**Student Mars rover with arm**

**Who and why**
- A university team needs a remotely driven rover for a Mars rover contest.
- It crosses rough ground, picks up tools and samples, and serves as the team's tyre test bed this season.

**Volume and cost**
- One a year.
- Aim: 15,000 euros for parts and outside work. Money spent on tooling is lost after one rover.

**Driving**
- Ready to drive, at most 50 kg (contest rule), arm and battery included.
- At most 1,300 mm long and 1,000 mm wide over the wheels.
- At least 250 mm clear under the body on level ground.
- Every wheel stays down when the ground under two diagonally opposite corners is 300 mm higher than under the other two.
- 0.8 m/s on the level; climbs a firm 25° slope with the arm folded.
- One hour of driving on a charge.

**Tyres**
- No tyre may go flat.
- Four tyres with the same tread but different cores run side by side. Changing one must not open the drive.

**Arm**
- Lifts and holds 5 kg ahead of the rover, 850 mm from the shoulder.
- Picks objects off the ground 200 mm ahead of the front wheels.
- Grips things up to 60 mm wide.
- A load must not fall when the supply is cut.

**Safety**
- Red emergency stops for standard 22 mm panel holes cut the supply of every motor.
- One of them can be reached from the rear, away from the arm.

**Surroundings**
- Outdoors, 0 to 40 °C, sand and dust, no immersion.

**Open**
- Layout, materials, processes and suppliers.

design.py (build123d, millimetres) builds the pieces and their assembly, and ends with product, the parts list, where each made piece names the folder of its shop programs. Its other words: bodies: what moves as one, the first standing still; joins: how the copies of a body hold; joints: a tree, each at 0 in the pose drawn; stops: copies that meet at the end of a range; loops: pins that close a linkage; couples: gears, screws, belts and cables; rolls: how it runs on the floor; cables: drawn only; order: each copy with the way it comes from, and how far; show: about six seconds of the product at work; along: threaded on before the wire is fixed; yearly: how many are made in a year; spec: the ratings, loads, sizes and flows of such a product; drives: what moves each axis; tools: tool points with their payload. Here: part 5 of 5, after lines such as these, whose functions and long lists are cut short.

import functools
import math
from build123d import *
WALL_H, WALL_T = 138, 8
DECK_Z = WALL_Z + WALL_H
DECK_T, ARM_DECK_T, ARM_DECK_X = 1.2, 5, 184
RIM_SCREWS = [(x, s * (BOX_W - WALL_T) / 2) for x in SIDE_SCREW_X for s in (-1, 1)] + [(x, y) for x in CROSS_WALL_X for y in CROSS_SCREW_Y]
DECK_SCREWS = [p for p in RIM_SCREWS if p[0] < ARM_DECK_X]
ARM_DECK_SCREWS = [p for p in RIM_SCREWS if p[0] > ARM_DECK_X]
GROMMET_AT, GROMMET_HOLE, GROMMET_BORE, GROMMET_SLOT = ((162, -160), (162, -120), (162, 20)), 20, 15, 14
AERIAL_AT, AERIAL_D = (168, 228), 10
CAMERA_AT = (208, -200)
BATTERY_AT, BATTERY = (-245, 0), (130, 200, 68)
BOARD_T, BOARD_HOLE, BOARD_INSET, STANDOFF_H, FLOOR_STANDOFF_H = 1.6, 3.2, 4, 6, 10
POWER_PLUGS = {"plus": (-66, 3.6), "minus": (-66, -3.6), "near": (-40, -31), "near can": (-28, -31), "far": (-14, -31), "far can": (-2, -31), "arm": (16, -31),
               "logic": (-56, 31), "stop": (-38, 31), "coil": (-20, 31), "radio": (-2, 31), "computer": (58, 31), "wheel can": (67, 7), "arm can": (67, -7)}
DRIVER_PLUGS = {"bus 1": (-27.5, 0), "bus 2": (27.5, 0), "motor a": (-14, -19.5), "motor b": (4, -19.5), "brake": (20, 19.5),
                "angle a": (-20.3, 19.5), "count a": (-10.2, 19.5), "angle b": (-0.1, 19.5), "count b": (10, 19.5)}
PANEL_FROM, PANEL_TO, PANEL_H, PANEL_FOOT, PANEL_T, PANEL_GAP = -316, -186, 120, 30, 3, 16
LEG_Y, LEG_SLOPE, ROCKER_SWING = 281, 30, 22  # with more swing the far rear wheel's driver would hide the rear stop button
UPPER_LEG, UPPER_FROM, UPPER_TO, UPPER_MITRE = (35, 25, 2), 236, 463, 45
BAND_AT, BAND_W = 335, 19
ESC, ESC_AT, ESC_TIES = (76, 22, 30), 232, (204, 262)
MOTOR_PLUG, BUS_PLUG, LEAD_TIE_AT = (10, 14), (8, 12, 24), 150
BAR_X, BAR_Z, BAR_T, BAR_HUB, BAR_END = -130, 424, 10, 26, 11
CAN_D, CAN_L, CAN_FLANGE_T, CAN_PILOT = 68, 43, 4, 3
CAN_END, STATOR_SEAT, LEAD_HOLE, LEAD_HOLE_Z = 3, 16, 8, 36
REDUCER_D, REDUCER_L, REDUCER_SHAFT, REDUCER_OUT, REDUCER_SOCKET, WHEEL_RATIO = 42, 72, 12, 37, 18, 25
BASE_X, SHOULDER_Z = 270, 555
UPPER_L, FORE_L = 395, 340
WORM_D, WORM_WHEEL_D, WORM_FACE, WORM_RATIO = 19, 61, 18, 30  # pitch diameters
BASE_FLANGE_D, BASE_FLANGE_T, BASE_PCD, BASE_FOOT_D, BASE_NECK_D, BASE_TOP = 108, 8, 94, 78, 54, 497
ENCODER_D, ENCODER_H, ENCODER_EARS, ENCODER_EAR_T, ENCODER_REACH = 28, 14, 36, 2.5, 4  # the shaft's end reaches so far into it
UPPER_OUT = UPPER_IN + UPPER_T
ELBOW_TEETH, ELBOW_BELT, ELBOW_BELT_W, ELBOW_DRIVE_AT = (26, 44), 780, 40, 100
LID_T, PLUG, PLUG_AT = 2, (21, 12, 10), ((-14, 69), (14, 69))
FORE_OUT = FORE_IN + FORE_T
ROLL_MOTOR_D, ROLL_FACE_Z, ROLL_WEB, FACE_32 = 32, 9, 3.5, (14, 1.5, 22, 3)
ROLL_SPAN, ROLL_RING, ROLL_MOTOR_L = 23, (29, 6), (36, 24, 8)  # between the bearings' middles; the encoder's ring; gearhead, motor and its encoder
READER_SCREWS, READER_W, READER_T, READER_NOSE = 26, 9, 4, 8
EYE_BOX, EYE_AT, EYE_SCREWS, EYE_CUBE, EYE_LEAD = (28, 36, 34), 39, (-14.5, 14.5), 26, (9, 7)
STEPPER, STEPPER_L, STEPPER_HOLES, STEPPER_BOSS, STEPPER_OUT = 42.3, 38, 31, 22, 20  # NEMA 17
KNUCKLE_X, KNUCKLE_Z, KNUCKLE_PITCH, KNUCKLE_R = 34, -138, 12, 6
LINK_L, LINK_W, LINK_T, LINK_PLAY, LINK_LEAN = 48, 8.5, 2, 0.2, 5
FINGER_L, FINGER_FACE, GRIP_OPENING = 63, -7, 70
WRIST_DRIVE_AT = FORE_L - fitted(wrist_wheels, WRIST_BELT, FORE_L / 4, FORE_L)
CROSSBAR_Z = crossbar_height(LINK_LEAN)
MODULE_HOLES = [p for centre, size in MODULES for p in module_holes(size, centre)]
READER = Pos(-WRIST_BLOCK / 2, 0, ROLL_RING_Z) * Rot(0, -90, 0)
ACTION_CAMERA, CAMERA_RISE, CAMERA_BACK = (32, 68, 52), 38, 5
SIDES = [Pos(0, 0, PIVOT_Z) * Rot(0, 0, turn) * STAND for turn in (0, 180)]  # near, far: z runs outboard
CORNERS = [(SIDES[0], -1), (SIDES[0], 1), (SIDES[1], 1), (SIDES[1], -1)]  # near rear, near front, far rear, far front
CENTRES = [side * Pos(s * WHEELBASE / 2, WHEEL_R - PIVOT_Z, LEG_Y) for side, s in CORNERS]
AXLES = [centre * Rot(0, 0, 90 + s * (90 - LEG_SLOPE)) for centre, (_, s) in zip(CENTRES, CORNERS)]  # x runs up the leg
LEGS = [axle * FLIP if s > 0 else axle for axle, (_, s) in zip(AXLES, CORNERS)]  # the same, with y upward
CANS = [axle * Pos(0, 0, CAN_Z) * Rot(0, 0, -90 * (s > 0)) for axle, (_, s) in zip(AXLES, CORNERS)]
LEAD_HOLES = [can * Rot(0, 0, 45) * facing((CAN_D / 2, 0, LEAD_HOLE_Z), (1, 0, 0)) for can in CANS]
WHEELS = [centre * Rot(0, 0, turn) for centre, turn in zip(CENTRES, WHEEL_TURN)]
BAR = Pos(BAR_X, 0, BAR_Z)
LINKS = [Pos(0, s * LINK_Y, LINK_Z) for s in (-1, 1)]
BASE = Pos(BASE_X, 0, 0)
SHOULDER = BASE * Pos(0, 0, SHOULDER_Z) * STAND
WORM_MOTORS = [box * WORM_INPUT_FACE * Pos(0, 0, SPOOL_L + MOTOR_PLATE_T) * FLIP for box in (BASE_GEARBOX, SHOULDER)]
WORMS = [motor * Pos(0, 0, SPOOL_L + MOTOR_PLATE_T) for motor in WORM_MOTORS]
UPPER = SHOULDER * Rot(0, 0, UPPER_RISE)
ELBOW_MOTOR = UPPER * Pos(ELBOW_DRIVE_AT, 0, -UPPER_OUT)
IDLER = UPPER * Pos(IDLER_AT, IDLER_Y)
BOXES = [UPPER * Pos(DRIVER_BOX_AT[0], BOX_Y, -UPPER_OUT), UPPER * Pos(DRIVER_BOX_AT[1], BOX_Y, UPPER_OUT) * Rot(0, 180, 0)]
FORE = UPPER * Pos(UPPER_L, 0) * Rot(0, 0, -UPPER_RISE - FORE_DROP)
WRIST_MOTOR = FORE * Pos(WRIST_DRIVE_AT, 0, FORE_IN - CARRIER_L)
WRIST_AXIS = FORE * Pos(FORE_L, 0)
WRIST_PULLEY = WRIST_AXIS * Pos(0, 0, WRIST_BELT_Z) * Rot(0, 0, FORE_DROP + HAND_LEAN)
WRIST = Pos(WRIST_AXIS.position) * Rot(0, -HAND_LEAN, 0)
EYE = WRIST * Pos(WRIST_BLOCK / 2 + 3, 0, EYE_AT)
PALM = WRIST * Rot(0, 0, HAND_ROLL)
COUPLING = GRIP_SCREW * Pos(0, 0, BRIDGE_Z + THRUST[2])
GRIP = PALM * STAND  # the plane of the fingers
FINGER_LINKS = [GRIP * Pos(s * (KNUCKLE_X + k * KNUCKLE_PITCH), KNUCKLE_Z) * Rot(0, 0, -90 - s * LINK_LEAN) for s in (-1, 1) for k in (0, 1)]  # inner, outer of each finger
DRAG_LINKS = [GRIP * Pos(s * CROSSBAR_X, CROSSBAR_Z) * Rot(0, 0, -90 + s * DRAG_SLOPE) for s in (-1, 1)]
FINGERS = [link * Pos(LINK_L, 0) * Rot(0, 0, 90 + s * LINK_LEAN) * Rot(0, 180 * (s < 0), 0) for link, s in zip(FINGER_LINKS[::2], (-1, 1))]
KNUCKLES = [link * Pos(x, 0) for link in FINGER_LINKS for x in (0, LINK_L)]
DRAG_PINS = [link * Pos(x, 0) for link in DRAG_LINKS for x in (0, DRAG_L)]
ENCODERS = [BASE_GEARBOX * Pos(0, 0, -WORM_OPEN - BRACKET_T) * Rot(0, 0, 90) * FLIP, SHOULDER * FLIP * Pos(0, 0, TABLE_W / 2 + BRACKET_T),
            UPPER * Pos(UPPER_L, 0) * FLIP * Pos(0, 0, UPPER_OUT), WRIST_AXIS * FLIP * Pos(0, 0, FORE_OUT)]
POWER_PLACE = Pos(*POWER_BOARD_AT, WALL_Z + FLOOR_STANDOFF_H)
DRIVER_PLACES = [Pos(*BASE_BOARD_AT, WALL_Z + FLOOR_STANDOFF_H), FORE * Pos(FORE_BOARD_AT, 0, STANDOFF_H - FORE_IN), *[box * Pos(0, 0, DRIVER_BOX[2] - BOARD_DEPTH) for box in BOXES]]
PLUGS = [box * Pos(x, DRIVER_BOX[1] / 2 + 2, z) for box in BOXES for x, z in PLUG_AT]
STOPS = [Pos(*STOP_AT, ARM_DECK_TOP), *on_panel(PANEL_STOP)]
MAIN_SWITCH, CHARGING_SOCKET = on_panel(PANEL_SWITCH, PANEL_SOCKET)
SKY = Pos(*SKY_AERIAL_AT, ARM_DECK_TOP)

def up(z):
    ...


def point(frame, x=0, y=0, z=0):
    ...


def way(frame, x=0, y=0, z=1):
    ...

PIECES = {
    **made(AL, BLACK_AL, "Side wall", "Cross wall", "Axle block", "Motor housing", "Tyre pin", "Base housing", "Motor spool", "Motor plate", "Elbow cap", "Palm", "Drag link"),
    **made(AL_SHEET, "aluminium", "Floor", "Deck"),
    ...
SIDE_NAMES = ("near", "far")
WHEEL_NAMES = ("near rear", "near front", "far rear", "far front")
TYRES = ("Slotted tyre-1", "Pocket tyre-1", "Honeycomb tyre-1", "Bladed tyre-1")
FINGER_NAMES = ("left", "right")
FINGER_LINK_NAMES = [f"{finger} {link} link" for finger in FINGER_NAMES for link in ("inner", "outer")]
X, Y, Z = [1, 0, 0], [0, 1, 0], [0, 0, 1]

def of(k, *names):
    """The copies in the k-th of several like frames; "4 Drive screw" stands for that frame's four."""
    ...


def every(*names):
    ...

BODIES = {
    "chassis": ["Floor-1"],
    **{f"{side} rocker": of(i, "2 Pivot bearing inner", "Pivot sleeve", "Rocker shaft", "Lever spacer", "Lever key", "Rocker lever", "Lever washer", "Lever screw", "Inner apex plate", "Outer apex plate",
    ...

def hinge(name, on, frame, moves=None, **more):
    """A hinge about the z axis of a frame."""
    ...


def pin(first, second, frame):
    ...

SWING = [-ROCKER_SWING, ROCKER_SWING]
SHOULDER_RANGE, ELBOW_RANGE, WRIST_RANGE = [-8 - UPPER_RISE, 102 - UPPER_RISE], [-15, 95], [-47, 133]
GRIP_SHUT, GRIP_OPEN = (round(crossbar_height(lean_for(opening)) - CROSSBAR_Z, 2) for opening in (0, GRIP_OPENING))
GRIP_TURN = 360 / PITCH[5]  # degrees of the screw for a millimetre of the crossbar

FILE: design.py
JOINTS = [
    hinge("near rocker", "chassis", SIDES[0], range=SWING),
    hinge("far rocker", "chassis", SIDES[1]),
    hinge("differential bar", "chassis", BAR),
    *[{"name": f"{side} link", "type": "ball", "on": f"{side} rocker", "moves": f"{side} link", "at": point(link), "axis": X} for side, link in zip(SIDE_NAMES, LINKS)],
    *[{**hinge(f"{name} wheel", f"{name.split()[0]} rocker", centre), "axis": Y} for name, centre in zip(WHEEL_NAMES, CENTRES)],
    *[{**hinge(f"{name} rotor", f"{name.split()[0]} rocker", centre), "axis": Y} for name, centre in zip(WHEEL_NAMES, CENTRES)],
    hinge("base", "chassis", BASE * up(BASE_TOP), "turret", range=[-150, 150]),
    hinge("base worm", "chassis", WORM_MOTORS[0]),
    hinge("shoulder", "turret", SHOULDER, "upper arm", range=SHOULDER_RANGE),
    hinge("shoulder worm", "turret", WORM_MOTORS[1]),
    hinge("elbow", "upper arm", FORE, "forearm", range=ELBOW_RANGE),
    hinge("elbow drive", "upper arm", ELBOW_MOTOR),
    hinge("idler", "upper arm", IDLER),
    hinge("wrist pitch", "forearm", WRIST_AXIS, "wrist", range=WRIST_RANGE),
    hinge("wrist drive", "forearm", WRIST_MOTOR),
    hinge("wrist roll", "wrist", WRIST, "palm", range=[-180, 180]),
    {**hinge("grip", "palm", PALM * up(CROSSBAR_Z), "crossbar", range=[GRIP_OPEN, GRIP_SHUT]), "type": "slide"},
    hinge("grip screw", "palm", COUPLING),
    *[hinge(name, "palm", frame) for name, frame in zip(FINGER_LINK_NAMES, FINGER_LINKS)],
    *[hinge(f"{name} drag link", "crossbar", frame) for name, frame in zip(FINGER_NAMES, DRAG_LINKS)],
    *[hinge(f"{name} finger", f"{name} inner link", KNUCKLES[4 * k + 1]) for k, name in enumerate(FINGER_NAMES)],
]
LOOPS = [
    *[{"type": "ball", "between": [f"{side} link", "differential bar"], "at": point(link, BAR_X), "axis": Z} for side, link in zip(SIDE_NAMES, LINKS)],
    *[pin(f"{name} drag link", f"{name} inner link", DRAG_PINS[2 * k + 1]) for k, name in enumerate(FINGER_NAMES)],
    *[pin(f"{name} finger", f"{name} outer link", KNUCKLES[4 * k + 3]) for k, name in enumerate(FINGER_NAMES)],
]
COUPLES = [
    *[{"follows": f"{name} rotor", "drive": f"{name} wheel", "ratio": WHEEL_RATIO, "between": of(k, "Reducer input", "Reducer output"), "unit": True} for k, name in enumerate(WHEEL_NAMES)],
    {"follows": "base worm", "drive": "base", "ratio": WORM_RATIO, "between": every("Base worm", "Base worm wheel"), "unit": True},
    {"follows": "shoulder worm", "drive": "shoulder", "ratio": WORM_RATIO, "between": every("Shoulder worm", "Shoulder worm wheel"), "unit": True},
    {"follows": "elbow drive", "drive": "elbow", "between": every("Elbow drive pulley", "Elbow pulley"), "belt": "Elbow belt-1"},
    {"follows": "idler", "drive": "elbow", "between": every("Idler", "Elbow pulley"), "belt": "Elbow belt-1", "crossed": True},
    {"follows": "wrist drive", "drive": "wrist pitch", "between": every("Wrist drive pulley", "Wrist pulley"), "belt": "Wrist belt-1"},
    {"follows": "grip screw", "drive": "grip", "ratio": -GRIP_TURN, "between": every("Grip rod", "Crossbar")},
]
# The arm's peaks are set by the trimmers on the driver boards, under what belts, teeth and fingers bear.
DRIVES = [
    # 0.5 N m x 25 x 0.9; the gearbox limits the peak. No parking brake: with its windings shorted the rover creeps on a slope, and is chocked.
    *[{"joint": f"{name} wheel", "by": of(k, "Wheel stator", "Wheel rotor"), "rated": 11, "peak": 25, "speed": 384} for k, name in enumerate(WHEEL_NAMES)],
    # 2.7 and 5.3 N m x 30 x 0.5 and 0.48, with the worms at 110 and 55 rpm. Stretched out with 5 kg the arm asks 70 N m of the shoulder: 2.3 kN on the wheel's teeth,
    # which to ISO 14521 is 38 MPa of shear against 100 and 540 MPa on the flanks against 930 for 1500 hours; twice that load over a bump stays under both. The cases are packed with grease.
    {"joint": "base", "by": every("Base gearhead", "Base motor shaft"), "rated": 40, "peak": 50, "speed": 22},
    {"joint": "shoulder", "by": every("Shoulder gearhead", "Shoulder motor shaft"), "rated": 76, "peak": 85, "speed": 11, "brake": True},
    # 27 N m x 44 / 26 and 10 N m x 30 / 20, less the belts' loss. With 12 and 9 teeth counted in mesh the belts bear 74 and 30 N m: over twice the 35 and 12 N m of 5 kg held level
    {"joint": "elbow", "by": every("Elbow gearhead", "Elbow motor shaft"), "rated": 42, "peak": 46, "speed": 15, "brake": True},
    {"joint": "wrist pitch", "by": every("Wrist gearhead", "Wrist motor shaft"), "rated": 13.5, "peak": 15, "speed": 30, "brake": True},
    # the ring encoder on its hub gives the angle at power-up; 5 kg held level puts 460 N on each of the hub's bearings
    {"joint": "wrist roll", "by": every("Roll gearhead", "Roll motor shaft"), "rated": 3, "peak": 4.5, "speed": 60},
    # 0.2 N m at speed and 0.25 N m stalled, on a self-locking M5 screw of 22% efficiency: 60 to 75 N at each finger, and the rubber pads (friction 0.9) hold 108 N.
    # Beyond 50 mm of opening the current is lowered; each opening ends against the palm's lugs, short of the drag links' dead centre, and the step count starts anew there
    {"joint": "grip", "by": every("Stepper caps", "Stepper shaft"), "rated": 345, "peak": 430, "speed": 4},
]


def join(how, k, *pairs):
    return [[*of(k, first, second), how] for first, second in pairs]


JOINS = [
    *[j for k in range(4) for j in join("glue", k, ("Wheel stator", "Motor housing"), ("Wheel rotor", "Rotor shaft"), ("Hub cap", "Hub drum"))],
    *[j for k in range(4) for j in join("press", k, ("Rear bearing inner", "Rotor shaft"), ("Front bearing inner", "Rotor shaft"), ("Rear bearing outer", "Motor housing"), ("Front bearing outer", "Axle block"),
                                        ("Hub seal", "Hub barrel"))],
    *[[ring, *of(k, host), "press"] for k in range(4) for rings, host in (("2 Hub bearing outer", "Hub barrel"), ("2 Hub bearing inner", "Wheel spindle")) for ring in of(k, rings)],
    *[[ring, *of(i, host), "press"] for i in range(2) for rings, host in (("2 Pivot bearing outer", "Pivot housing"), ("2 Pivot bearing inner", "Rocker shaft")) for ring in of(i, rings)],
    *[[ring, *every(host), "press"] for rings, host in (("2 Base bearing outer", "Base housing"), ("2 Base bearing inner", "Base spindle"), ("2 Roll bearing outer", "Wrist block"),
                                                         ("2 Roll bearing inner", "Roll hub"), ("2 Arm bearing inner", "Elbow shaft"), ("2 Shoulder bearing inner", "Shoulder worm wheel"),
                                                         ("2 Idler bearing outer", "Idler"), ("2 Idler bearing inner", "Idler axle"), ("2 Carrier bearing outer", "Wrist carrier"),
                                                         ("2 Carrier bearing inner", "Wrist jackshaft")) for ring in every(rings)],
    *[[ring, host, "press"] for ring, host in zip(every("2 Shoulder bearing outer"), every("Shoulder gearbox", "Gearbox cover"))],
    *[[ring, f"{name} worm-1", "press"] for k, name in enumerate(("Base", "Shoulder")) for ring in of(k, "2 Worm bearing inner")],
    *[[ring, host, "press"] for ring, host in zip(every("4 Arm bearing outer"), every("Near upper plate", "Far upper plate", "Near forearm plate", "Far forearm plate"))],
    *[[ring, host, "press"] for ring, host in zip(of(1, "2 Arm bearing inner"), every("Drive trunnion", "Encoder trunnion"))],
    *join("press", 0, ("Stub bearing outer", "Near upper plate"), ("Stub bearing inner", "Pulley stub"), ("Pulley stub", "Elbow drive pulley"), ("Bar bush", "Differential bar")),
    *[[magnet, shaft, "glue"] for magnet, shaft in zip(every("4 Encoder magnet"), every("Base spindle", "Shoulder shaft", "Elbow shaft", "Encoder trunnion"))],
    *[[plug, *of(k, "Driver box"), "glue"] for k in range(2) for plug in of(k, "2 Box plug")],
    *join("glue", 0, ("Wrist motor key", "Wrist motor shaft"), ("Roll encoder ring", "Roll hub")),  # retaining compound
    *[j for k in range(2) for j in join("glue", k, ("Finger pad", "Finger"))],
    ["Grip rod-1", "Coupling-1", "glue"],  # high-strength thread-locker, besides the set screw
    ["Camera mount-1", "Arm deck-1", "glue"],
    *[j for k in range(4) for j in join("snap", k, ("Hub circlip", "Wheel spindle"), ("Lead grommet", "Motor housing"))],
    *join("snap", 0, ("Base circlip", "Base spindle"), ("Roll circlip", "Roll hub")),
    *[[grommet, "Deck-1", "snap"] for grommet in every("3 Grommet")],
    *[[strap, host, "tie"] for k in range(4) for straps, hosts in (("5 Tyre tie", [TYRES[k], *of(k, "2 Wheel disc")]), ("2 Driver tie", of(k, "Lower leg", "Wheel driver")), ("Leg band", of(k, "Upper leg")))
      for strap in of(k, straps) for host in hosts],
    *[[strap, host, "tie"] for strap in every("2 Battery strap") for host in every("Battery", "Battery tray")],
    *[[strap, host, "tie"] for k, strap in enumerate(every("Lower box tie", "Upper box tie")) for host in of(k, "Driver box") + ["Near upper plate-1"]],
    *[[strap, host, "tie"] for strap, host in (("Leg tie-1", "Lower leg-4"), ("Motor tie-1", "Shoulder brake-1"), ("Motor tie-2", "Shoulder brake-1"), ("Forearm tie-1", "Near forearm plate-1"))],
]


# ================================================================ the product: order of assembly
def first(copies):
    return {"put": copies}


def put(copies, frame=Pos(), x=0, y=0, z=0):
    """The copies come in along one axis of a frame, from so far away."""
    travel = abs(x + y + z)
    return {"put": [copies] if isinstance(copies, str) else copies, "from": way(frame, x / travel, y / travel, z / travel), "travel": travel}


def lowered(copies, frame, z):
    """The copies come down into the box, and then go in along z of a frame."""
    return {"put": copies, "path": [way(frame, z=z), [0, 0, WALL_H]]}


def tied(copies):
    return {"put": copies, "in_place": "tied"}


def group(name, *steps):
    return {"group": name, "steps": list(steps)}


def rings(k, name):
    return of(k, f"{name} outer", f"{name} inner")


def leg_steps(k):
    """One leg with its wheel drive and its wheel."""
    axle, wheel, name = AXLES[k], WHEELS[k], WHEEL_NAMES[k]
    return [
        group(f"{name} rotor", first(of(k, "Rotor shaft")), put(of(k, "Wheel rotor"), axle, z=110), put(rings(k, "Rear bearing"), axle, z=-15), put(rings(k, "Front bearing"), axle, z=80)),
        group(f"{name} stator", first(of(k, "Motor housing")), put(of(k, "Wheel stator", "Wheel windings", "Hall board"), axle, z=50), put(of(k, "Lead grommet"), LEAD_HOLES[k], z=12)),
        group(f"{name} spindle", first(of(k, "Wheel spindle")), put(of(k, "Reducer case", "Reducer input", "Reducer output"), axle, z=-150), put(of(k, "4 Reducer screw"), axle, z=45)),
        group(f"{name} wheel", first(of(k, "Hub barrel")), put(rings(2 * k, "Hub bearing"), axle, z=-25), put(rings(2 * k + 1, "Hub bearing"), axle, z=35), put(of(k, "Hub seal"), axle, z=-15),
              put(of(2 * k, "Wheel disc"), axle, z=-15), put(of(k, "Hub ring"), axle, z=-15), put(of(k, "5 Ring screw"), axle, z=-20), put(TYRES[k], axle, z=110),
              put(of(k, "5 Tyre pin"), axle, z=110), put(of(2 * k + 1, "Wheel disc"), axle, z=15), tied(of(k, "5 Tyre tie"))),
        group(f"{name} drive", first(of(k, "Axle block")), put(f"@{name} rotor", axle, z=-80), put(f"@{name} stator", axle, z=-60), put(f"@{name} spindle", axle, z=55), put(of(k, "4 Drive screw"), axle, z=-50),
              put(f"@{name} wheel", axle, z=135), put(of(k, "Hub circlip"), axle, z=45), put(of(k, "Wheel key"), wheel, x=15), put(of(k, "Hub drum"), axle, z=30),
              put(of(k, "5 Drum screw"), axle, z=45), put(of(k, "Hub cap"), axle, z=10)),
        group(f"{name} upper leg", first(of(k, "Upper leg")), put(of(k, "3 Splice sleeve"), axle, z=30)),
        group(f"{name} leg", first(of(k, "Lower leg")), put(f"@{name} upper leg", axle, x=60), put(of(k, "3 Splice bolt"), axle, z=45), put(of(k, "3 Splice nut"), axle, z=-15),
              put(of(k, "2 Leg sleeve"), axle, z=30), put(of(k, "Wheel driver", "Motor plug", "Bus plug"), LEGS[k], y=20), tied(of(k, "2 Driver tie", "Leg band") + ["Leg tie-1"] * (k == 3)),
              put(f"@{name} drive", axle, x=-60), put(of(k, "2 Axle screw"), axle, z=-50)),
    ]


def rocker_steps(i):
    side, name, (rear, front) = SIDES[i], SIDE_NAMES[i], WHEEL_NAMES[2 * i:2 * i + 2]
    return [
        *leg_steps(2 * i), *leg_steps(2 * i + 1),
        group(f"{name} rocker", first(of(i, "Rocker shaft")), put(of(i, "Inner apex plate"), side, z=50), put(of(i, "4 Flange screw"), side, z=50), put(f"@{rear} leg", side, z=60), put(f"@{front} leg", side, z=60),
              put(of(i, "Outer apex plate"), side, z=20), put(of(i, "4 Apex washer"), side, z=15), put(of(i, "4 Apex bolt"), side, z=50), put(of(i, "4 Apex nut"), side, z=-15)),
        group(f"{name} pivot", first(of(i, "Pivot housing")), put(rings(2 * i, "Pivot bearing"), side, z=-20), put(of(i, "Pivot sleeve"), side, z=60), put(rings(2 * i + 1, "Pivot bearing"), side, z=20)),
        lowered([f"@{name} pivot"], side, -20), lowered(of(i, "4 Housing screw"), side, -65), put(f"@{name} rocker", side, z=90), put(of(i, "Lever spacer"), side, z=-25), put(of(i, "Lever key"), side, z=-20),
        put(of(i, "Rocker lever"), side, z=-25), put(of(i, "Lever washer"), side, z=-10), put(of(i, "Lever screw"), side, z=-25), put(of(2 * i, "Ball washer"), side, z=-10),
    ]


def link_steps(i):
    return group(f"{SIDE_NAMES[i]} link", first(of(i, "Link rod")), put(of(2 * i, "Jam nut"), x=25), put(of(2 * i + 1, "Jam nut"), x=-25),
                 put(of(2 * i, "Rod end", "Rod end ball"), x=25), put(of(2 * i + 1, "Rod end", "Rod end ball"), x=-25))


def worm_motor_steps(k, name, *parts):
    motor = WORM_MOTORS[k]
    return group(name, first(of(k, "Motor plate")), put(every(*parts), motor, z=-30), put(of(k, "4 Gearhead screw"), motor, z=25), put(of(k, "Motor key"), motor, x=10),
                 put(of(k, "Worm coupler"), motor, z=25), put(of(k, "Coupler set screw"), motor, x=-10), put(of(k, "Motor spool"), motor, z=70))


def worm_steps(k, name):
    """The worm is screwed in past its wheel; then come its far bearing, cap, flange and motor."""
    worm = WORMS[k]
    return [put(f"@{name.lower()} worm", worm, z=-90), put(rings(2 * k + 1, "Worm bearing"), worm, z=20), put(of(k, "Worm cap"), worm, z=10), put(of(k, "4 Worm cap screw"), worm, z=15),
            put(of(k, "Worm flange"), worm, z=-45), put(of(k, "4 Worm flange screw"), worm, z=-45), put(f"@{name.lower()} motor", worm, z=-35), put(of(k, "4 Spool bolt"), worm, z=-60)]


def stop_steps(k):
    return [put(of(k, "Stop body", "Stop head"), STOPS[k], z=30), put(of(k, "Stop nut"), STOPS[k], z=-20), put(of(k, "Stop contacts"), STOPS[k], z=-15)]


def encoder_steps(k):
    return [put(of(k, "Joint encoder"), ENCODERS[k], z=15), put(of(k, "2 Encoder screw"), ENCODERS[k], z=20)]


ORDER = [
    first(["Floor-1"]), put(every("2 Side wall"), z=20), put(every("3 Cross wall"), z=150), put(every(f"{len(RIM_SCREWS)} Floor screw"), z=-20),
    *[step for i, side in enumerate(SIDES) for step in (put(of(i, "6 Corner screw"), side, z=20), put(of(i, "3 Bulkhead washer"), side, z=10), put(of(i, "3 Bulkhead screw"), side, z=20))],
    *rocker_steps(0), *rocker_steps(1),
    group("switch panel", first(["Switch panel-1"]), put(every("2 Panel standoff"), y=10), put(every("2 Panel screw"), y=-15), *stop_steps(1),
          put("Main switch-1", y=-40), put("Switch nut-1", y=30), put("Charging socket-1", y=20), put("Socket nut-1", y=-15)),
    lowered(["@switch panel"], STOPS[1], -25), put(every("2 Panel foot screw"), z=-15), put(every("2 Panel nut"), z=10), put(every("2 Panel wall screw"), y=20),
    put("Battery tray-1", z=150), put(every("4 Tray screw"), z=-20), put(every("4 Tray nut"), z=150), put("Battery-1", z=150), tied(every("2 Battery strap")),
    put(every("Computer", "Radio", "Navigation unit", "Contactor", "Main fuse"), z=150), put(every(f"{len(MODULE_HOLES)} Module screw"), z=-15),
    put(every("8 Floor standoff"), z=150), put(every("8 Standoff screw"), z=-15), put(every("Power board", "Driver board"), z=150), put(every("8 Board screw"), z=150),
    link_steps(0), link_steps(1),
    group("bar", first(["Differential bar-1"]), put("Bar bush-1", z=-15)),
    group("differential", first(["Crossmember-1"]), put("Bar pin-1", z=-15), put(every("4 Pin screw"), z=20), put("@bar", z=-25), put("Bar washer-1", z=-10), put("Bar screw-1", z=-20),
          put(every("4 Buffer washer"), z=-10), put(every("4 Buffer"), z=-20), put(every("4 Buffer screw"), z=-35),
          put(every("4 Ball washer")[1::2], z=-10), put("@near link", z=-20), put("@far link", z=-20), put(every("4 Ball screw")[1::2], z=-30)),
    put("@differential", z=60), *[step for i, side in enumerate(SIDES) for step in (put(of(i, "2 Crossmember screw"), side, z=25), put(of(2 * i, "Ball screw"), side, z=-30))],
    # arm deck, base and turret
    worm_motor_steps(0, "base motor", "Base gearhead", "Base motor", "Base motor shaft"),
    worm_motor_steps(1, "shoulder motor", "Shoulder gearhead", "Shoulder motor", "Shoulder brake", "Shoulder motor encoder", "Shoulder motor shaft"),
    *[group(f"{name.lower()} worm", first([f"{name} worm-1"]), put(rings(2 * k, "Worm bearing"), WORMS[k], z=-45), put(of(k, "Coupler key"), WORMS[k], x=10)) for k, name in enumerate(("Base", "Shoulder"))],
    group("gearbox cover", first(["Gearbox cover-1"]), put(rings(1, "Shoulder bearing"), SHOULDER, z=15)),
    group("shoulder gearbox", first(["Shoulder gearbox-1"]), put(rings(0, "Shoulder bearing"), SHOULDER, z=-55), put("Shoulder worm wheel-1", SHOULDER, z=-60), put("@gearbox cover", SHOULDER, z=-20),
          put(every("4 Cover screw"), SHOULDER, z=-20), *worm_steps(1, "Shoulder"), tied(every("2 Motor tie"))),
    group("turret", first(["Base spindle-1"]), put("Base key-1", x=10), put("Encoder magnet-1", z=-10), put("Turntable-1", z=15), put(every("6 Turntable screw"), z=20),
          put("@shoulder gearbox", z=20), put(every("4 Foot screw"), z=-25)),
    group("base housing", first(["Base housing-1"]), put(rings(0, "Base bearing"), z=-25), put(rings(1, "Base bearing"), z=20)),
    group("arm deck", first(["Arm deck-1"]), put("@base housing", z=25), put(every("6 Base screw"), z=-25), put("Base gearbox-1", z=-20), put(every("4 Gearbox screw"), z=40), put("@turret", z=130),
          put("Base sleeve-1", z=-70), put("Base worm wheel-1", z=-50), put("Base circlip-1", z=-20), *worm_steps(0, "Base"), put("Base encoder plate-1", z=-15), put(every("4 Base plate screw"), z=-20), *encoder_steps(0),
          *stop_steps(0), put("Satellite aerial-1", z=15), put("Aerial nut-2", z=-15)),
    put("@arm deck", z=110), put(every(f"{len(ARM_DECK_SCREWS)} Arm deck screw"), z=20),
    group("deck", first(["Deck-1"]), put(every("3 Grommet"), z=10), put("Aerial socket-1", z=15), put("Aerial nut-1", z=-15), put("Radio aerial-1", z=10)),
    put("@deck", z=20), put(every(f"{len(DECK_SCREWS)} Deck screw"), z=20),
    # gripper and wrist
    group("palm", first(["Palm-1"]), put(every("Thrust race", "Thrust balls"), PALM, z=40), put("Coupling-1", PALM, z=35), put("Grip rod-1", PALM, z=-30), put("Coupling set screw-1", COUPLING, x=15),
          put("Crossbar-1", PALM, z=-35), put("Palm flange-1", PALM, z=10), put(every("2 Palm screw"), PALM, z=15),
          put(every("2 Finger"), GRIP, z=20), *[put(of(k, "Finger pad"), finger, x=-5) for k, finger in enumerate(FINGERS)],
          put(every("8 Knuckle sleeve"), GRIP, z=15), put(every("8 Finger link")[::2], GRIP, z=10), put(every("8 Finger link")[1::2], GRIP, z=-10),
          put(every("8 Knuckle screw"), GRIP, z=25), put(every("8 Knuckle nut"), GRIP, z=-15)),
    group("roll hub", first(["Roll hub-1"]), put(rings(0, "Roll bearing"), PALM, z=40), put("Roll sleeve-1", PALM, z=30), put("Roll encoder ring-1", PALM, z=25), put("Roll sleeve-2", PALM, z=20),
          put(rings(1, "Roll bearing"), PALM, z=15), put("Roll circlip-1", PALM, z=10)),
    group("hand", first(["Wrist block-1"]), put(every("Roll gearhead", "Roll motor", "Roll motor shaft"), WRIST, z=55), put(every("4 Roll motor screw"), WRIST, z=-50), put("@roll hub", WRIST, z=-40),
          put("Roll encoder-1", WRIST, x=-15), put(every("2 Roll encoder screw"), WRIST, x=-15),
          put("Bearing retainer-1", WRIST, z=-15), put(every("4 Retainer screw"), WRIST, z=-15), put("Gripper frame-1", PALM, z=-15), put(every("4 Frame screw"), PALM, z=-60),
          put(every("Stepper caps", "Stepper stack", "Stepper shaft"), PALM, y=50), put("@palm", PALM, z=-25), put(every("4 Stepper screw"), PALM, z=-180), put("Coupling set screw-2", COUPLING, x=25),
          put(every("4 Drag sleeve"), GRIP, z=20), put(every("4 Drag link")[::2], GRIP, z=10), put(every("4 Drag link")[1::2], GRIP, z=-10), put(every("4 Drag screw"), GRIP, z=30),
          put(every("4 Drag nut"), GRIP, z=-15),
          put("Drive trunnion-1", FORE, z=10), put(of(0, "2 Trunnion screw"), FORE, z=45), put("Encoder trunnion-1", FORE, z=-10), put(of(1, "2 Trunnion screw"), FORE, z=-20), put("Encoder magnet-4", FORE, z=-10),
          put("Camera holder-1", WRIST, x=15), put(every("2 Holder screw"), WRIST, x=35), put("Wrist camera-1", WRIST, x=35), put("Camera screw-1", WRIST, y=-15), put("Camera screw-2", WRIST, y=15)),
    # forearm
    group("near forearm plate", first(["Near forearm plate-1"]), put(rings(2, "Arm bearing"), FORE, z=-15), put("Elbow hub-1", FORE, z=-15), put(of(0, "4 Elbow hub screw"), FORE, z=15),
          put("Wrist carrier-1", FORE, z=-15), put(every("2 Carrier washer"), FORE, z=10), put(every("2 Carrier screw"), FORE, z=20)),  # tightened once the jack screw has tensioned the belt
    group("wrist motor", first(every("Wrist gearhead", "Wrist motor", "Wrist motor cover", "Wrist motor shaft")), put("Wrist motor key-1", FORE, x=10)),
    group("jackshaft", first(["Wrist jackshaft-1"]), put(rings(0, "Carrier bearing"), FORE, z=-15), put(rings(1, "Carrier bearing"), FORE, z=55), put("Wrist key-2", FORE, x=10)),
    group("tension post", first(["Tension post-1"]), put("Wrist jack screw-1", FORE, x=20)),
    group("elbow shaft", first(["Elbow shaft-1"]), put("Elbow key-1", FORE, x=10), put("Encoder magnet-3", FORE, z=-10), put("Elbow pulley-1", FORE, z=60), put("Pulley set screw-1", FORE, x=30)),
    group("wrist belt", first(every("Wrist drive pulley", "Wrist pulley")), {"put": ["Wrist belt-1"], "in_place": "wound"}),  # the endless belt is looped over the loose pulleys
    group("forearm", first(["Far forearm plate-1"]), put(rings(3, "Arm bearing"), FORE, z=15), put("Elbow hub-2", FORE, z=15), put(of(1, "4 Elbow hub screw"), FORE, z=-15),
          put(every("4 Standoff"), FORE, z=15), put("Driver board-2", FORE, z=15), put(of(2, "4 Board screw"), FORE, z=15), put(every("4 Forearm spacer"), FORE, z=20), put(of(1, "4 Forearm spacer screw"), FORE, z=-15),
          put("@tension post", FORE, z=20), put("Post screw-2", FORE, z=-15),
          put("@elbow shaft", FORE, z=40), put("Elbow belt-1", FORE, z=60), put("@hand", FORE, z=25), put("@near forearm plate", FORE, z=45), put(of(0, "4 Forearm spacer screw") + ["Post screw-1"], FORE, z=15),
          put("@wrist motor", FORE, z=-60), put(every("4 Wrist motor screw"), FORE, z=55), put("@jackshaft", FORE, z=45), tied(["Forearm tie-1"]),
          put("Wrist key-1", WRIST_PULLEY, x=10), put("@wrist belt", FORE, z=45), put("Wrist set screw-1", FORE, x=15), put("Pulley set screw-2", WRIST_PULLEY, x=20),
          *encoder_steps(3)),
    # upper arm
    *[group(f"driver box {k + 1}", first(of(k, "Driver box")), put(of(k + 2, "Driver board"), box, z=40), put(of(k, "4 Box screw"), box, z=40), put(of(k, "2 Box plug"), box, y=15),
            *[put("Box lid-1", box, z=10)] * k) for k, box in enumerate(BOXES)],
    group("far upper plate", first(["Far upper plate-1"]), put(rings(1, "Arm bearing"), UPPER, z=15), put(every("Elbow gearhead", "Elbow motor", "Elbow motor shaft"), UPPER, z=-55),
          put(every("4 Elbow motor screw"), UPPER, z=50), put("Drive key-1", UPPER, x=10), put("Elbow drive pulley-1", UPPER, z=50), put("Drive set screw-1", UPPER, x=15), put("Pulley stub-1", UPPER, z=15),
          put(every("3 Upper spacer"), UPPER, z=20), put(of(1, "3 Upper spacer screw"), UPPER, z=-20)),
    group("near upper plate", first(["Near upper plate-1"]), put(rings(0, "Arm bearing") + rings(0, "Stub bearing"), UPPER, z=-15)),
    group("idler", first(["Idler-1"]), put(rings(0, "Idler bearing"), UPPER, z=15), put("Idler axle-1", UPPER, z=-70), put(rings(1, "Idler bearing"), UPPER, z=-30),
          put("Idler sleeve-1", UPPER, z=25), put("Idler sleeve-2", UPPER, z=-25)),
    group("arm", first(["@far upper plate"]), put("@forearm", UPPER, z=80),  # the belt goes over the pulley's flange while it is slack, before the idler
          put("@idler", UPPER, z=80), put("Idler washer-2", UPPER, z=-10), put("Idler screw-2", UPPER, z=-20),
          put("@near upper plate", UPPER, z=20), put(of(0, "3 Upper spacer screw"), UPPER, z=20), put(every("2 Idler jack screw"), UPPER, y=25), put("Idler washer-1", UPPER, z=10),
          put("Idler screw-1", UPPER, z=20), put("Elbow cap-1", UPPER, z=10), put("Elbow cap screw-1", UPPER, z=15), *encoder_steps(2),
          put("@driver box 1", UPPER, y=20), put("@driver box 2", UPPER, y=20), tied(every("Lower box tie", "Upper box tie"))),
    group("shoulder shaft", first(["Shoulder shaft-1"]), put("Shoulder key-1", UPPER, x=10), put("Encoder magnet-2", UPPER, z=-10)),
    put("@arm", UPPER, x=110), put("@shoulder shaft", UPPER, z=105), put(of(0, "4 Shoulder screw"), UPPER, z=20), put("Shoulder hub-1", UPPER, z=-35), put(of(1, "4 Shoulder screw"), UPPER, z=-20),
    put("Shoulder encoder plate-1", UPPER, z=-15), put(every("2 Shoulder plate screw"), UPPER, z=-15), *encoder_steps(1),
    put(every("Camera mount", "Action camera"), z=20),
]


# ================================================================ the product: cables
def on(body, frame, *points):
    return [(body, Vector(point(frame, *p))) for p in points]


def box(*points):
    return on("chassis", Pos(), *points)


def cable(d, colour, *stretches):
    """A cable through its points, each passed in the direction from the point before to the one after."""
    stops = [stop for stretch in stretches for stop in stretch]
    ways = [((p - stops[max(k - 1, 0)][1]).normalized() if k else Vector()) + ((stops[k + 1][1] - p).normalized() if k + 1 < len(stops) else Vector()) for k, (_, p) in enumerate(stops)]
    return {"d": d, "finish": f"{colour} rubber", "through": [[body, [round(v, 2) for v in p], [round(v, 3) for v in w.normalized()]] for (body, p), w in zip(stops, ways)]}


def power(name, rise=28):
    """Out of a terminal of the power board."""
    return on("chassis", POWER_PLACE, *[(*POWER_PLUGS[name], BOARD_T + z) for z in (1, rise)])


def driver(k, name, rise=18):
    """Out of a terminal of a driver board."""
    return on(("chassis", "forearm", "upper arm", "upper arm")[k], DRIVER_PLACES[k], *[(*DRIVER_PLUGS[name], BOARD_T + z) for z in (1, rise)])


def through_deck(k, shift=0):
    return box(*[(GROMMET_AT[k][0] + shift, GROMMET_AT[k][1], DECK_Z + z) for z in (-18, 8)])


def into_plug(k, pole=0, rise=32):
    return on("upper arm", PLUGS[k], (pole, rise, 0), (pole, PLUG[1] / 2, 0))


def behind_plug(k, pole=0):
    return on("upper arm", PLUGS[k], (pole, -PLUG[1] / 2, 0), (pole, -12, 0))


def behind_panel(frame, depth, x=0):
    """Out of the back of a switch or socket."""
    return on("chassis", frame, (x, 0, -depth), (x, 0, -depth - 18))


def under_base_motor(z, r):
    return box(*[point(up(-drop) * WORM_MOTORS[0], z=z) for drop in (r + 18, r)])


def turret(*points):
    return on("turret", Pos(), *points)


def upper(*points):
    return on("upper arm", UPPER, *points)


def fore(*points):
    return on("forearm", FORE, *points)


def rocker_cables(i):
    """The arch over the pivot with its branch for CAN, the wires along the legs, and each motor's lead."""
    name, s, top = SIDE_NAMES[i], 2 * i - 1, UPPER_LEG[0] / 2
    body, (rear, front) = f"{name} rocker", LEGS[2 * i:2 * i + 2]
    bus_plug, motor_plug = ESC_AT + ESC[0] / 2 + BUS_PLUG[0], ESC_AT - ESC[0] / 2 - MOTOR_PLUG[1]
    inside = box((-14, -100, 385), (15, -20, 398), (70, 90, 398), (92, 170, 388)) if i else box((-30, -125, 372), (20, -138, 380), (80, -165, 382))
    arch = box((93, s * 215, 386), (93, s * 250, 393), (86, s * 274, 414), (60, s * 278, 436), (20, s * 278, 446)) + on(body, Pos(), (-25, s * 278, 442), (-58, s * 279, 422), (-76, s * 281, 396))
    cables = [cable(8, "#d5d8d2", power(name), inside, arch, on(body, rear, (392, top + 6, 0), (BAND_AT, top + 6, 0), (302, top + 11, 0), (bus_plug, 31, 0))),
              cable(3, "purple", power(f"{name} can"), inside[:1])]
    for colour, z in (("red", 9), ("yellow", -9), ("green", -6)):
        rise = 3 * (colour == "green")
        cables.append(cable(2.5, colour, on(body, rear, (bus_plug, 30 + rise, z), (304, top + 9 + rise, z), (BAND_AT, top + 3 + rise, z), (395, top + 9 + rise, z)),
                            on(body, SIDES[i], (0, 40 + rise, LEG_Y + (1 - 2 * i) * z)),
                            on(body, front, *[(x, y + rise, -z) for x, y in ((395, top + 9), (BAND_AT, top + 3), (304, top + 9), (bus_plug, 30))])))
    for k in (2 * i, 2 * i + 1):
        lead = CANS[k] * Rot(0, 0, 45)
        cables.append(cable(5, "#b9d6c4", on(body, LEGS[k], (motor_plug, 31, 0), (158, 38, 0)),
                            on(body, lead, (116, 42 * CORNERS[k][1], 48), (75, 10 * CORNERS[k][1], 40), (CAN_D / 2 + 8, 0, LEAD_HOLE_Z), (24, 0, LEAD_HOLE_Z))))
    return cables


# Supply rails, all from the 25.9 V 20 Ah pack through the 50 A main fuse and the main switch; the pack is charged in place, by the socket beside that switch:
#   motor rail, 25.9 V 40 A, behind the contactor: near rocker 15 A, far rocker 15 A and arm 10 A, each with its fuse and its own socket on the power board
#   logic rail, 25.9 V 3 A, ahead of the contactor: radio, stop loop, and the power board's 12 V 2 A converter for the computer
#   USB, 5 V 0.5 A, from the computer: navigation unit and both cameras;  3.3 V on each driver board: its encoders
# Both stop buttons lie in series with the contactor's coil: with either pressed, every motor loses its supply and the three brakes fall in.
# On the power board each lead of the logic rail fits one socket only: feed Micro-Fit 2-way, coil XH 2-way, stop loop XH 3-way, computer XH 4-way, radio XH 5-way.
# Radio and navigation unit each have an aerial on the deck, with a coaxial lead that unscrews.
# Wheel CAN, one line from the near front to the far front controller, which terminate it; the computer's first port joins it on the power board.
#   Wheel motors (4 A, 9 A peak, with their Hall sensors): the 20 A controller on each leg, by the pale green lead and its plug; supply and CAN by the arch over the pivot,
#   which plugs into the rear controller, and the wires along the legs (red plus, yellow minus, green the CAN pair).
# Arm bus, four cores (plus, minus and the CAN pair of the computer's second port), one line that enters each driver board by one socket and leaves by the other:
#   power board (terminator), board 1, outer loom, plug 1, board 3, plug 2, the red, black and purple wires, plug 4, board 4, lead over the elbow, board 2 (terminator).
# Each driver board has two bridges for 3 A with a trimmer for each limit (set with deck or lid off), a brake output that falls when a bridge reports a fault,
# and for each bridge one input for the joint's absolute encoder (angle) and one for the motor's (count):
#   board 1, on the floor: a, base motor, its encoder and the base's, by their own leads; b, shoulder motor, its brake and both encoders, by the loom through the far grommet
#   board 3, in the lower box: a, elbow motor, its brake, its encoder and the elbow's
#   board 4, in the upper box: a and b, the two windings of the gripper's stepper, by plug 3 and the hanging lead
#   board 2, in the forearm: a, wrist motor, its brake, its encoder and the wrist's; b, roll motor, its encoder and the ring encoder, by the loop under the forearm
# No loom slides: each stays in its grommet, and has a free loop above the deck for the base's 150 degrees each way. The wrist camera's lead runs in the inner loom's wrap.
# The leads to the forearm cross the elbow on its axis, so that their length stays the same.
SHOULDER_FORK, SHOULDER_END, WRAP_FROM, WRAP_TO = box((132, -186, 378)), turret((98, 17, 585)), box((160, -112, 404)), upper((190, 132, 14))
WRIST_FORK, ROLL_FORK, ROLL_END = fore((136, -50, -44)), fore((150, -38, 6)), on("wrist", WRIST, (-34, 0, 84))
CABLES = [
    cable(6, "red", box((-180, 4, 370), (-158, 6, 372), (-139, 14, 365), (-135, 19, 346))),  # pack to fuse
    cable(6, "red", box((-135, 51, 346), (-138, 58, 366), (-160, 110, 366), (-202, 142, 358)), behind_panel(MAIN_SWITCH, PANEL_T + 42, 9)[::-1]),  # fuse to main switch
    cable(6, "red", behind_panel(MAIN_SWITCH, PANEL_T + 42, -9), box((-218, 132, 372), (-170, 102, 392), (-154, 20, 400), (-140, -35, 394), (-135, -48.5, 370))),  # on to the contactor
    cable(6, "red", power("plus", 34), box((-85, -69, 388), (-120, -71, 392), (-135, -71.5, 370))),
    cable(6, "black", power("minus"), box((-92, -96, 366), (-145, -98, 356), (-180, -88, 352))),
    cable(3, "red", power("logic", 22), box((-80, -40, 372), (-112, -44, 380), (-132, -48.5, 368))),
    cable(5, "black", behind_panel(CHARGING_SOCKET, 14), box((-270, 135, 354), (-270, BATTERY[1] / 2, 360))),
    cable(4, "grey", power("coil", 20), box((-45, -28, 350), (-90, -33, 336), (-112, -46, 330))),

    cable(4, "grey", power("stop"), box((0, -30, 372), (120, -22, 384), (172, 60, 388), (176, 125, 366), (195, 150, 357), (230, 162, 362)), behind_panel(STOPS[0] * Pos(0, -8), 47)[::-1]),
    cable(4, "grey", behind_panel(STOPS[0] * Pos(0, 8), 47), box((234, 176, 356), (195, 162, 350), (160, 138, 348), (-60, 135, 346), (-140, 136, 376), (-215, 138, 398), (-268, 144, 407)),
          behind_panel(STOPS[1], 47)[::-1]),  # on to the second stop button
    cable(4, "black", power("computer", 20), box((66, -28, 348), (75, -10, 340))),
    cable(4, "purple", power("wheel can", 20), box((86, -46, 350), (95, -10, 338))),
    cable(4, "purple", power("arm can", 20), box((98, -54, 350), (112, -10, 338))),
    cable(4, "black", power("radio", 22), box((18, -15, 350), (34, 40, 346), (38, 125, 334), (56, 168, 328), (80, 175, 328))),
    cable(5, "blue", box((115, 100, 328), (115, 124, 332), (115, 147, 328))),  # Ethernet
    cable(3, "black", box((18, 70, 322), (32, 72, 322), (50, 74, 326))),  # navigation unit
    cable(3, "black", box((150, 203, 328), (148, 219, 334), (128, 224, 358), (128, 200, 394), (154, 178, 388), (172, 198, 372), (170, 224, 398), (*AERIAL_AT, DECK_Z + DECK_T - 9))),  # radio aerial
    cable(3, "black", behind_panel(SKY, 12), box((284, 208, 372), (240, 186, 344), (195, 172, 339), (178, 150, 338), (160, 124, 340), (70, 120, 342), (10, 112, 334), (-4, 98, 324), (-5, 83, 322))),  # satellite aerial
    *rocker_cables(0), *rocker_cables(1),
    # board 1
    cable(6, "black", power("arm"), box((40, -132, 364), (78, -174, 364)), driver(0, "bus 1", 24)[::-1]),
    cable(5, "black", driver(0, "motor a", 24), box((140, -212, 362), (172, -184, 356), (195, -170, 348), (234, -176, 350)), under_base_motor(-95, 20.9)),
    cable(3, "white", driver(0, "count a"), box((150, -166, 354), (195, -160, 344), (240, -186, 342)), under_base_motor(-124, 18)),
    cable(3, "grey", driver(0, "angle a"), box((150, -156, 352), (195, -148, 350), (245, -115, 344), (262, -50, 340), (BASE_X, -8, 350)), on("chassis", ENCODERS[0], (0, 0, ENCODER_H))),
    *[cable(2.5, colour, driver(0, plug, 22), SHOULDER_FORK) for plug, colour in (("brake", "red"), ("angle b", "grey"), ("count b", "white"))],
    cable(10, "black", driver(0, "motor b", 28), SHOULDER_FORK, box((138, -130, 382), (140, -60, 386), (152, 0, 402)), through_deck(2),
          box((174, 40, 484), (196, 85, 476), (214, 140, 473), (200, 186, 490), (178, 170, 534), (148, 96, 570)), turret((114, 50, 578)), SHOULDER_END),
    cable(2.5, "red", SHOULDER_END, turret((91, 28, 592), (80, 26, 608), (64, 5, 622), (52, -24, 610), (48, -19.5, 591))),  # on to the brake
    cable(2.5, "white", SHOULDER_END, turret((78, 27, 576), (35, 24, 576), (8, 22, 582), (-4, 15, 586))),  # to the motor's encoder
    cable(3, "grey", turret((114, 50, 578), (160, 66, 556), (230, 86, 548), (262, 84, 553)), on("turret", ENCODERS[1], (0, 0, ENCODER_H))),
    cable(10, "black", driver(0, "bus 2", 28), box((158, -172, 396)), through_deck(0, -2), box((148, -170, 490), (100, -205, 512), (22, -252, 534), (-32, -270, 566), (-18, -222, 614), (62, -140, 664)),
          upper((82, 168, 70), (118, 146, 38)), into_plug(0)),  # outer loom
    # board 3
    *[cable(3, "black", behind_plug(k), driver(2, plug, 13)[::-1]) for k, plug in enumerate(("bus 1", "bus 2"))],
    cable(6, "black", driver(2, "motor a", 14), upper((118, 51, 29), (100, 52, 29), (80, 52, 12), (76, 50, -40), (86, 44, -120), (96, 36, -150), (ELBOW_DRIVE_AT, 20, -170))),
    cable(2, "red", driver(2, "brake", 12), upper((140, 62, 27), (118, 57, 29), (100, 57, 29), (78, 58, 12), (73, 56, -40), (83, 50, -120), (95, 42, -182), (ELBOW_DRIVE_AT, 21, -204))),
    cable(2, "white", driver(2, "count a", 10), upper((121, 62, 27), (100, 60, 29), (77, 62, 12), (71, 60, -40), (81, 54, -120), (95, 42, -206), (ELBOW_DRIVE_AT, 15, -228))),
    cable(3, "grey", driver(2, "angle a", 10), upper((134, 62, 32), (162, 58, 31), (182, 55, 27), (182, 48, -10), (184, 34, -48), (280, 8, -50), (360, 0, -62), (385, 0, -64), (UPPER_L, 0, -UPPER_OUT - ENCODER_H))),
    *[cable(2.5, colour, into_plug(1, pole)[::-1], upper((182 + lift / 2, 124 + lift, 4)), into_plug(3, -pole)) for colour, pole, lift in (("red", -7.5, 22), ("black", -2.5, 14), ("purple", 5, 4))],
    # board 4
    cable(3, "black", behind_plug(3), driver(3, "bus 2", 13)[::-1]),
    *[cable(2, "#5a2328", driver(3, plug, 14), behind_plug(2, pole)[::-1]) for plug, pole in (("motor a", -5), ("motor b", 5))],
    cable(3, "#5a2328", into_plug(2, rise=20)[::-1], upper((260, 102, -40), (284, 58, -50), (345, 18, -66), (386, 4, -74)), fore((40, -14, -70), (90, -38, -52), (106, -48, -24), (150, -46, 8)),
          on("forearm", Pos(), (547, -10, 737), (544, -10, 690), (538, -10, 644), (546, -10, 584), (558, -10, 540)), on("palm", Pos(), (582, -8, 528), (618, 20, 540), (660, 58, 574), (694, 54, 612)),
          on("palm", PALM, (0, 38, -49), (0, STEPPER / 2, -49))),  # hanging lead
    cable(6, "black", driver(3, "bus 1", 14), upper((265, 55, -29), (292, 48, -46), (345, 28, -64), (388, 13, -72)), fore((35, -8, -68), (70, -34, -52), (80, -46, -24), (80, -28, 4)), driver(1, "bus 1")[::-1]),
    # board 2
    cable(5, "black", driver(1, "motor a"), fore((104, -40, -6)), WRIST_FORK, fore((170, -46, -76), (WRIST_DRIVE_AT - 10, -29.3, -86))),
    *[cable(2, colour, driver(1, plug), fore((x, 2, 10), (x + 2, -28, 8), (x + 6, -44, -12)), WRIST_FORK) for plug, colour, x in (("brake", "red", 126), ("count a", "white", 100))],
    cable(3, "grey", driver(1, "angle a"), fore((108, 34, -6), (170, 36, -34), (250, 24, -40), (312, 6, -54), (332, 0, -56), (FORE_L, 0, -FORE_OUT - ENCODER_H))),
    *[cable(2, colour, driver(1, plug), fore((x, 2, 15), (x + 12, -28, 14)), ROLL_FORK) for plug, colour, x in (("angle b", "grey", 109), ("count b", "white", 119))],
    cable(5, "black", driver(1, "motor b"), fore((126, -34, 4)), ROLL_FORK, fore((185, -42, 2), (214, -72, 4), (250, -60, 2), (257, -15, 0)), ROLL_END,
          on("wrist", WRIST, (-10, 0, 92), (0, 0, ROLL_FACE_Z + sum(ROLL_MOTOR_L)))),
    cable(2.5, "grey", ROLL_END, on("wrist", WRIST, (-25, 0, 62), (-28, 0, 20), (-37, 0, -4)), on("wrist", WRIST * READER, (0, 0, READER_T + 9), (0, 0, READER_T))),  # on to the ring encoder
    # cameras
    cable(4, "black", box((160, 30, 345), (175, 20, 350), (176, -40, 362), (164, -96, 378)), WRAP_FROM),
    cable(12, "black", WRAP_FROM, through_deck(1), box((146, -122, 487), (100, -134, 496), (20, -180, 514), (-23, -205, 550), (-10, -190, 595), (46, -140, 635), (137, -80, 684)),
          upper((112, 168, 56), (156, 158, 32)), WRAP_TO),  # inner loom
    cable(4, "black", WRAP_TO, upper((226, 104, 2), (262, 92, -12), (277, 70, -38), (296, 20, -54), (350, -8, -68), (384, -5, -76)),
          fore((44, -22, -70), (96, -42, -54), (122, -54, -28), (152, -46, -18), (192, -52, -18), (224, -86, -18), (262, -64, -19)),
          on("wrist", EYE, (-56, 21, 3), (-29, 21, 7), (-13, 17, 7), (-3, *EYE_LEAD), (0, *EYE_LEAD))),  # wrist camera
    cable(3, "white", box((160, 5, 345), (176, -20, 372), (180, -100, 392), (172, -150, 412)), through_deck(0, 5),
          box((169, -152, 478), (180, -122, 494), (192, -122, 508), (200, -146, 510), (CAMERA_AT[0] - CAMERA_BACK, CAMERA_AT[1] + ACTION_CAMERA[1] / 2, 506))),  # action camera
]

FINGERTIPS = point(GRIP, 0, KNUCKLE_Z - LINK_L - FINGER_L + 20)
product = {
    "name": "Student Mars rover with arm",
    "yearly": 1,
    "pieces": PIECES,
    "bodies": BODIES,
    "joins": JOINS,
    "joints": JOINTS,
    "stops": [{"joint": "near rocker", "at": end, "between": ["Differential bar-1", buffer]} for end, buffer in zip(SWING, ("Buffer-3", "Buffer-1"))]
    + [{"joint": "grip", "at": GRIP_OPEN, "between": ["Drag sleeve-2", "Palm-1"]}],
    "loops": LOOPS,
    "couples": COUPLES,
    "rolls": {"along": X, "wheels": [[f"{name} wheel", tyre] for name, tyre in zip(WHEEL_NAMES, TYRES)]},
    "drives": DRIVES,
    "tools": [{"on": "Palm-1", "at": FINGERTIPS, "payload_kg": 5}],
    "cables": CABLES,
    "order": ORDER,
    "show": [
        {"move": {"roll": 400, "grip": GRIP_OPEN}, "seconds": 1.2},
        {"move": {"shoulder": -58, "elbow": 40, "wrist pitch": 14, "wrist roll": 38}, "seconds": 1.4},
        {"move": {"grip": GRIP_SHUT / 2}, "seconds": 0.6},
        {"move": {"shoulder": 10, "elbow": 50, "wrist pitch": 20, "base": 80, "wrist roll": -90}, "seconds": 1.6},
        {"move": {"roll": 0, "shoulder": 0, "elbow": 0, "wrist pitch": 0, "base": 0, "wrist roll": 0, "grip": 0}, "seconds": 1.6},
    ],
    "spec": {"grams": 47000, "volts": 25.9},
}
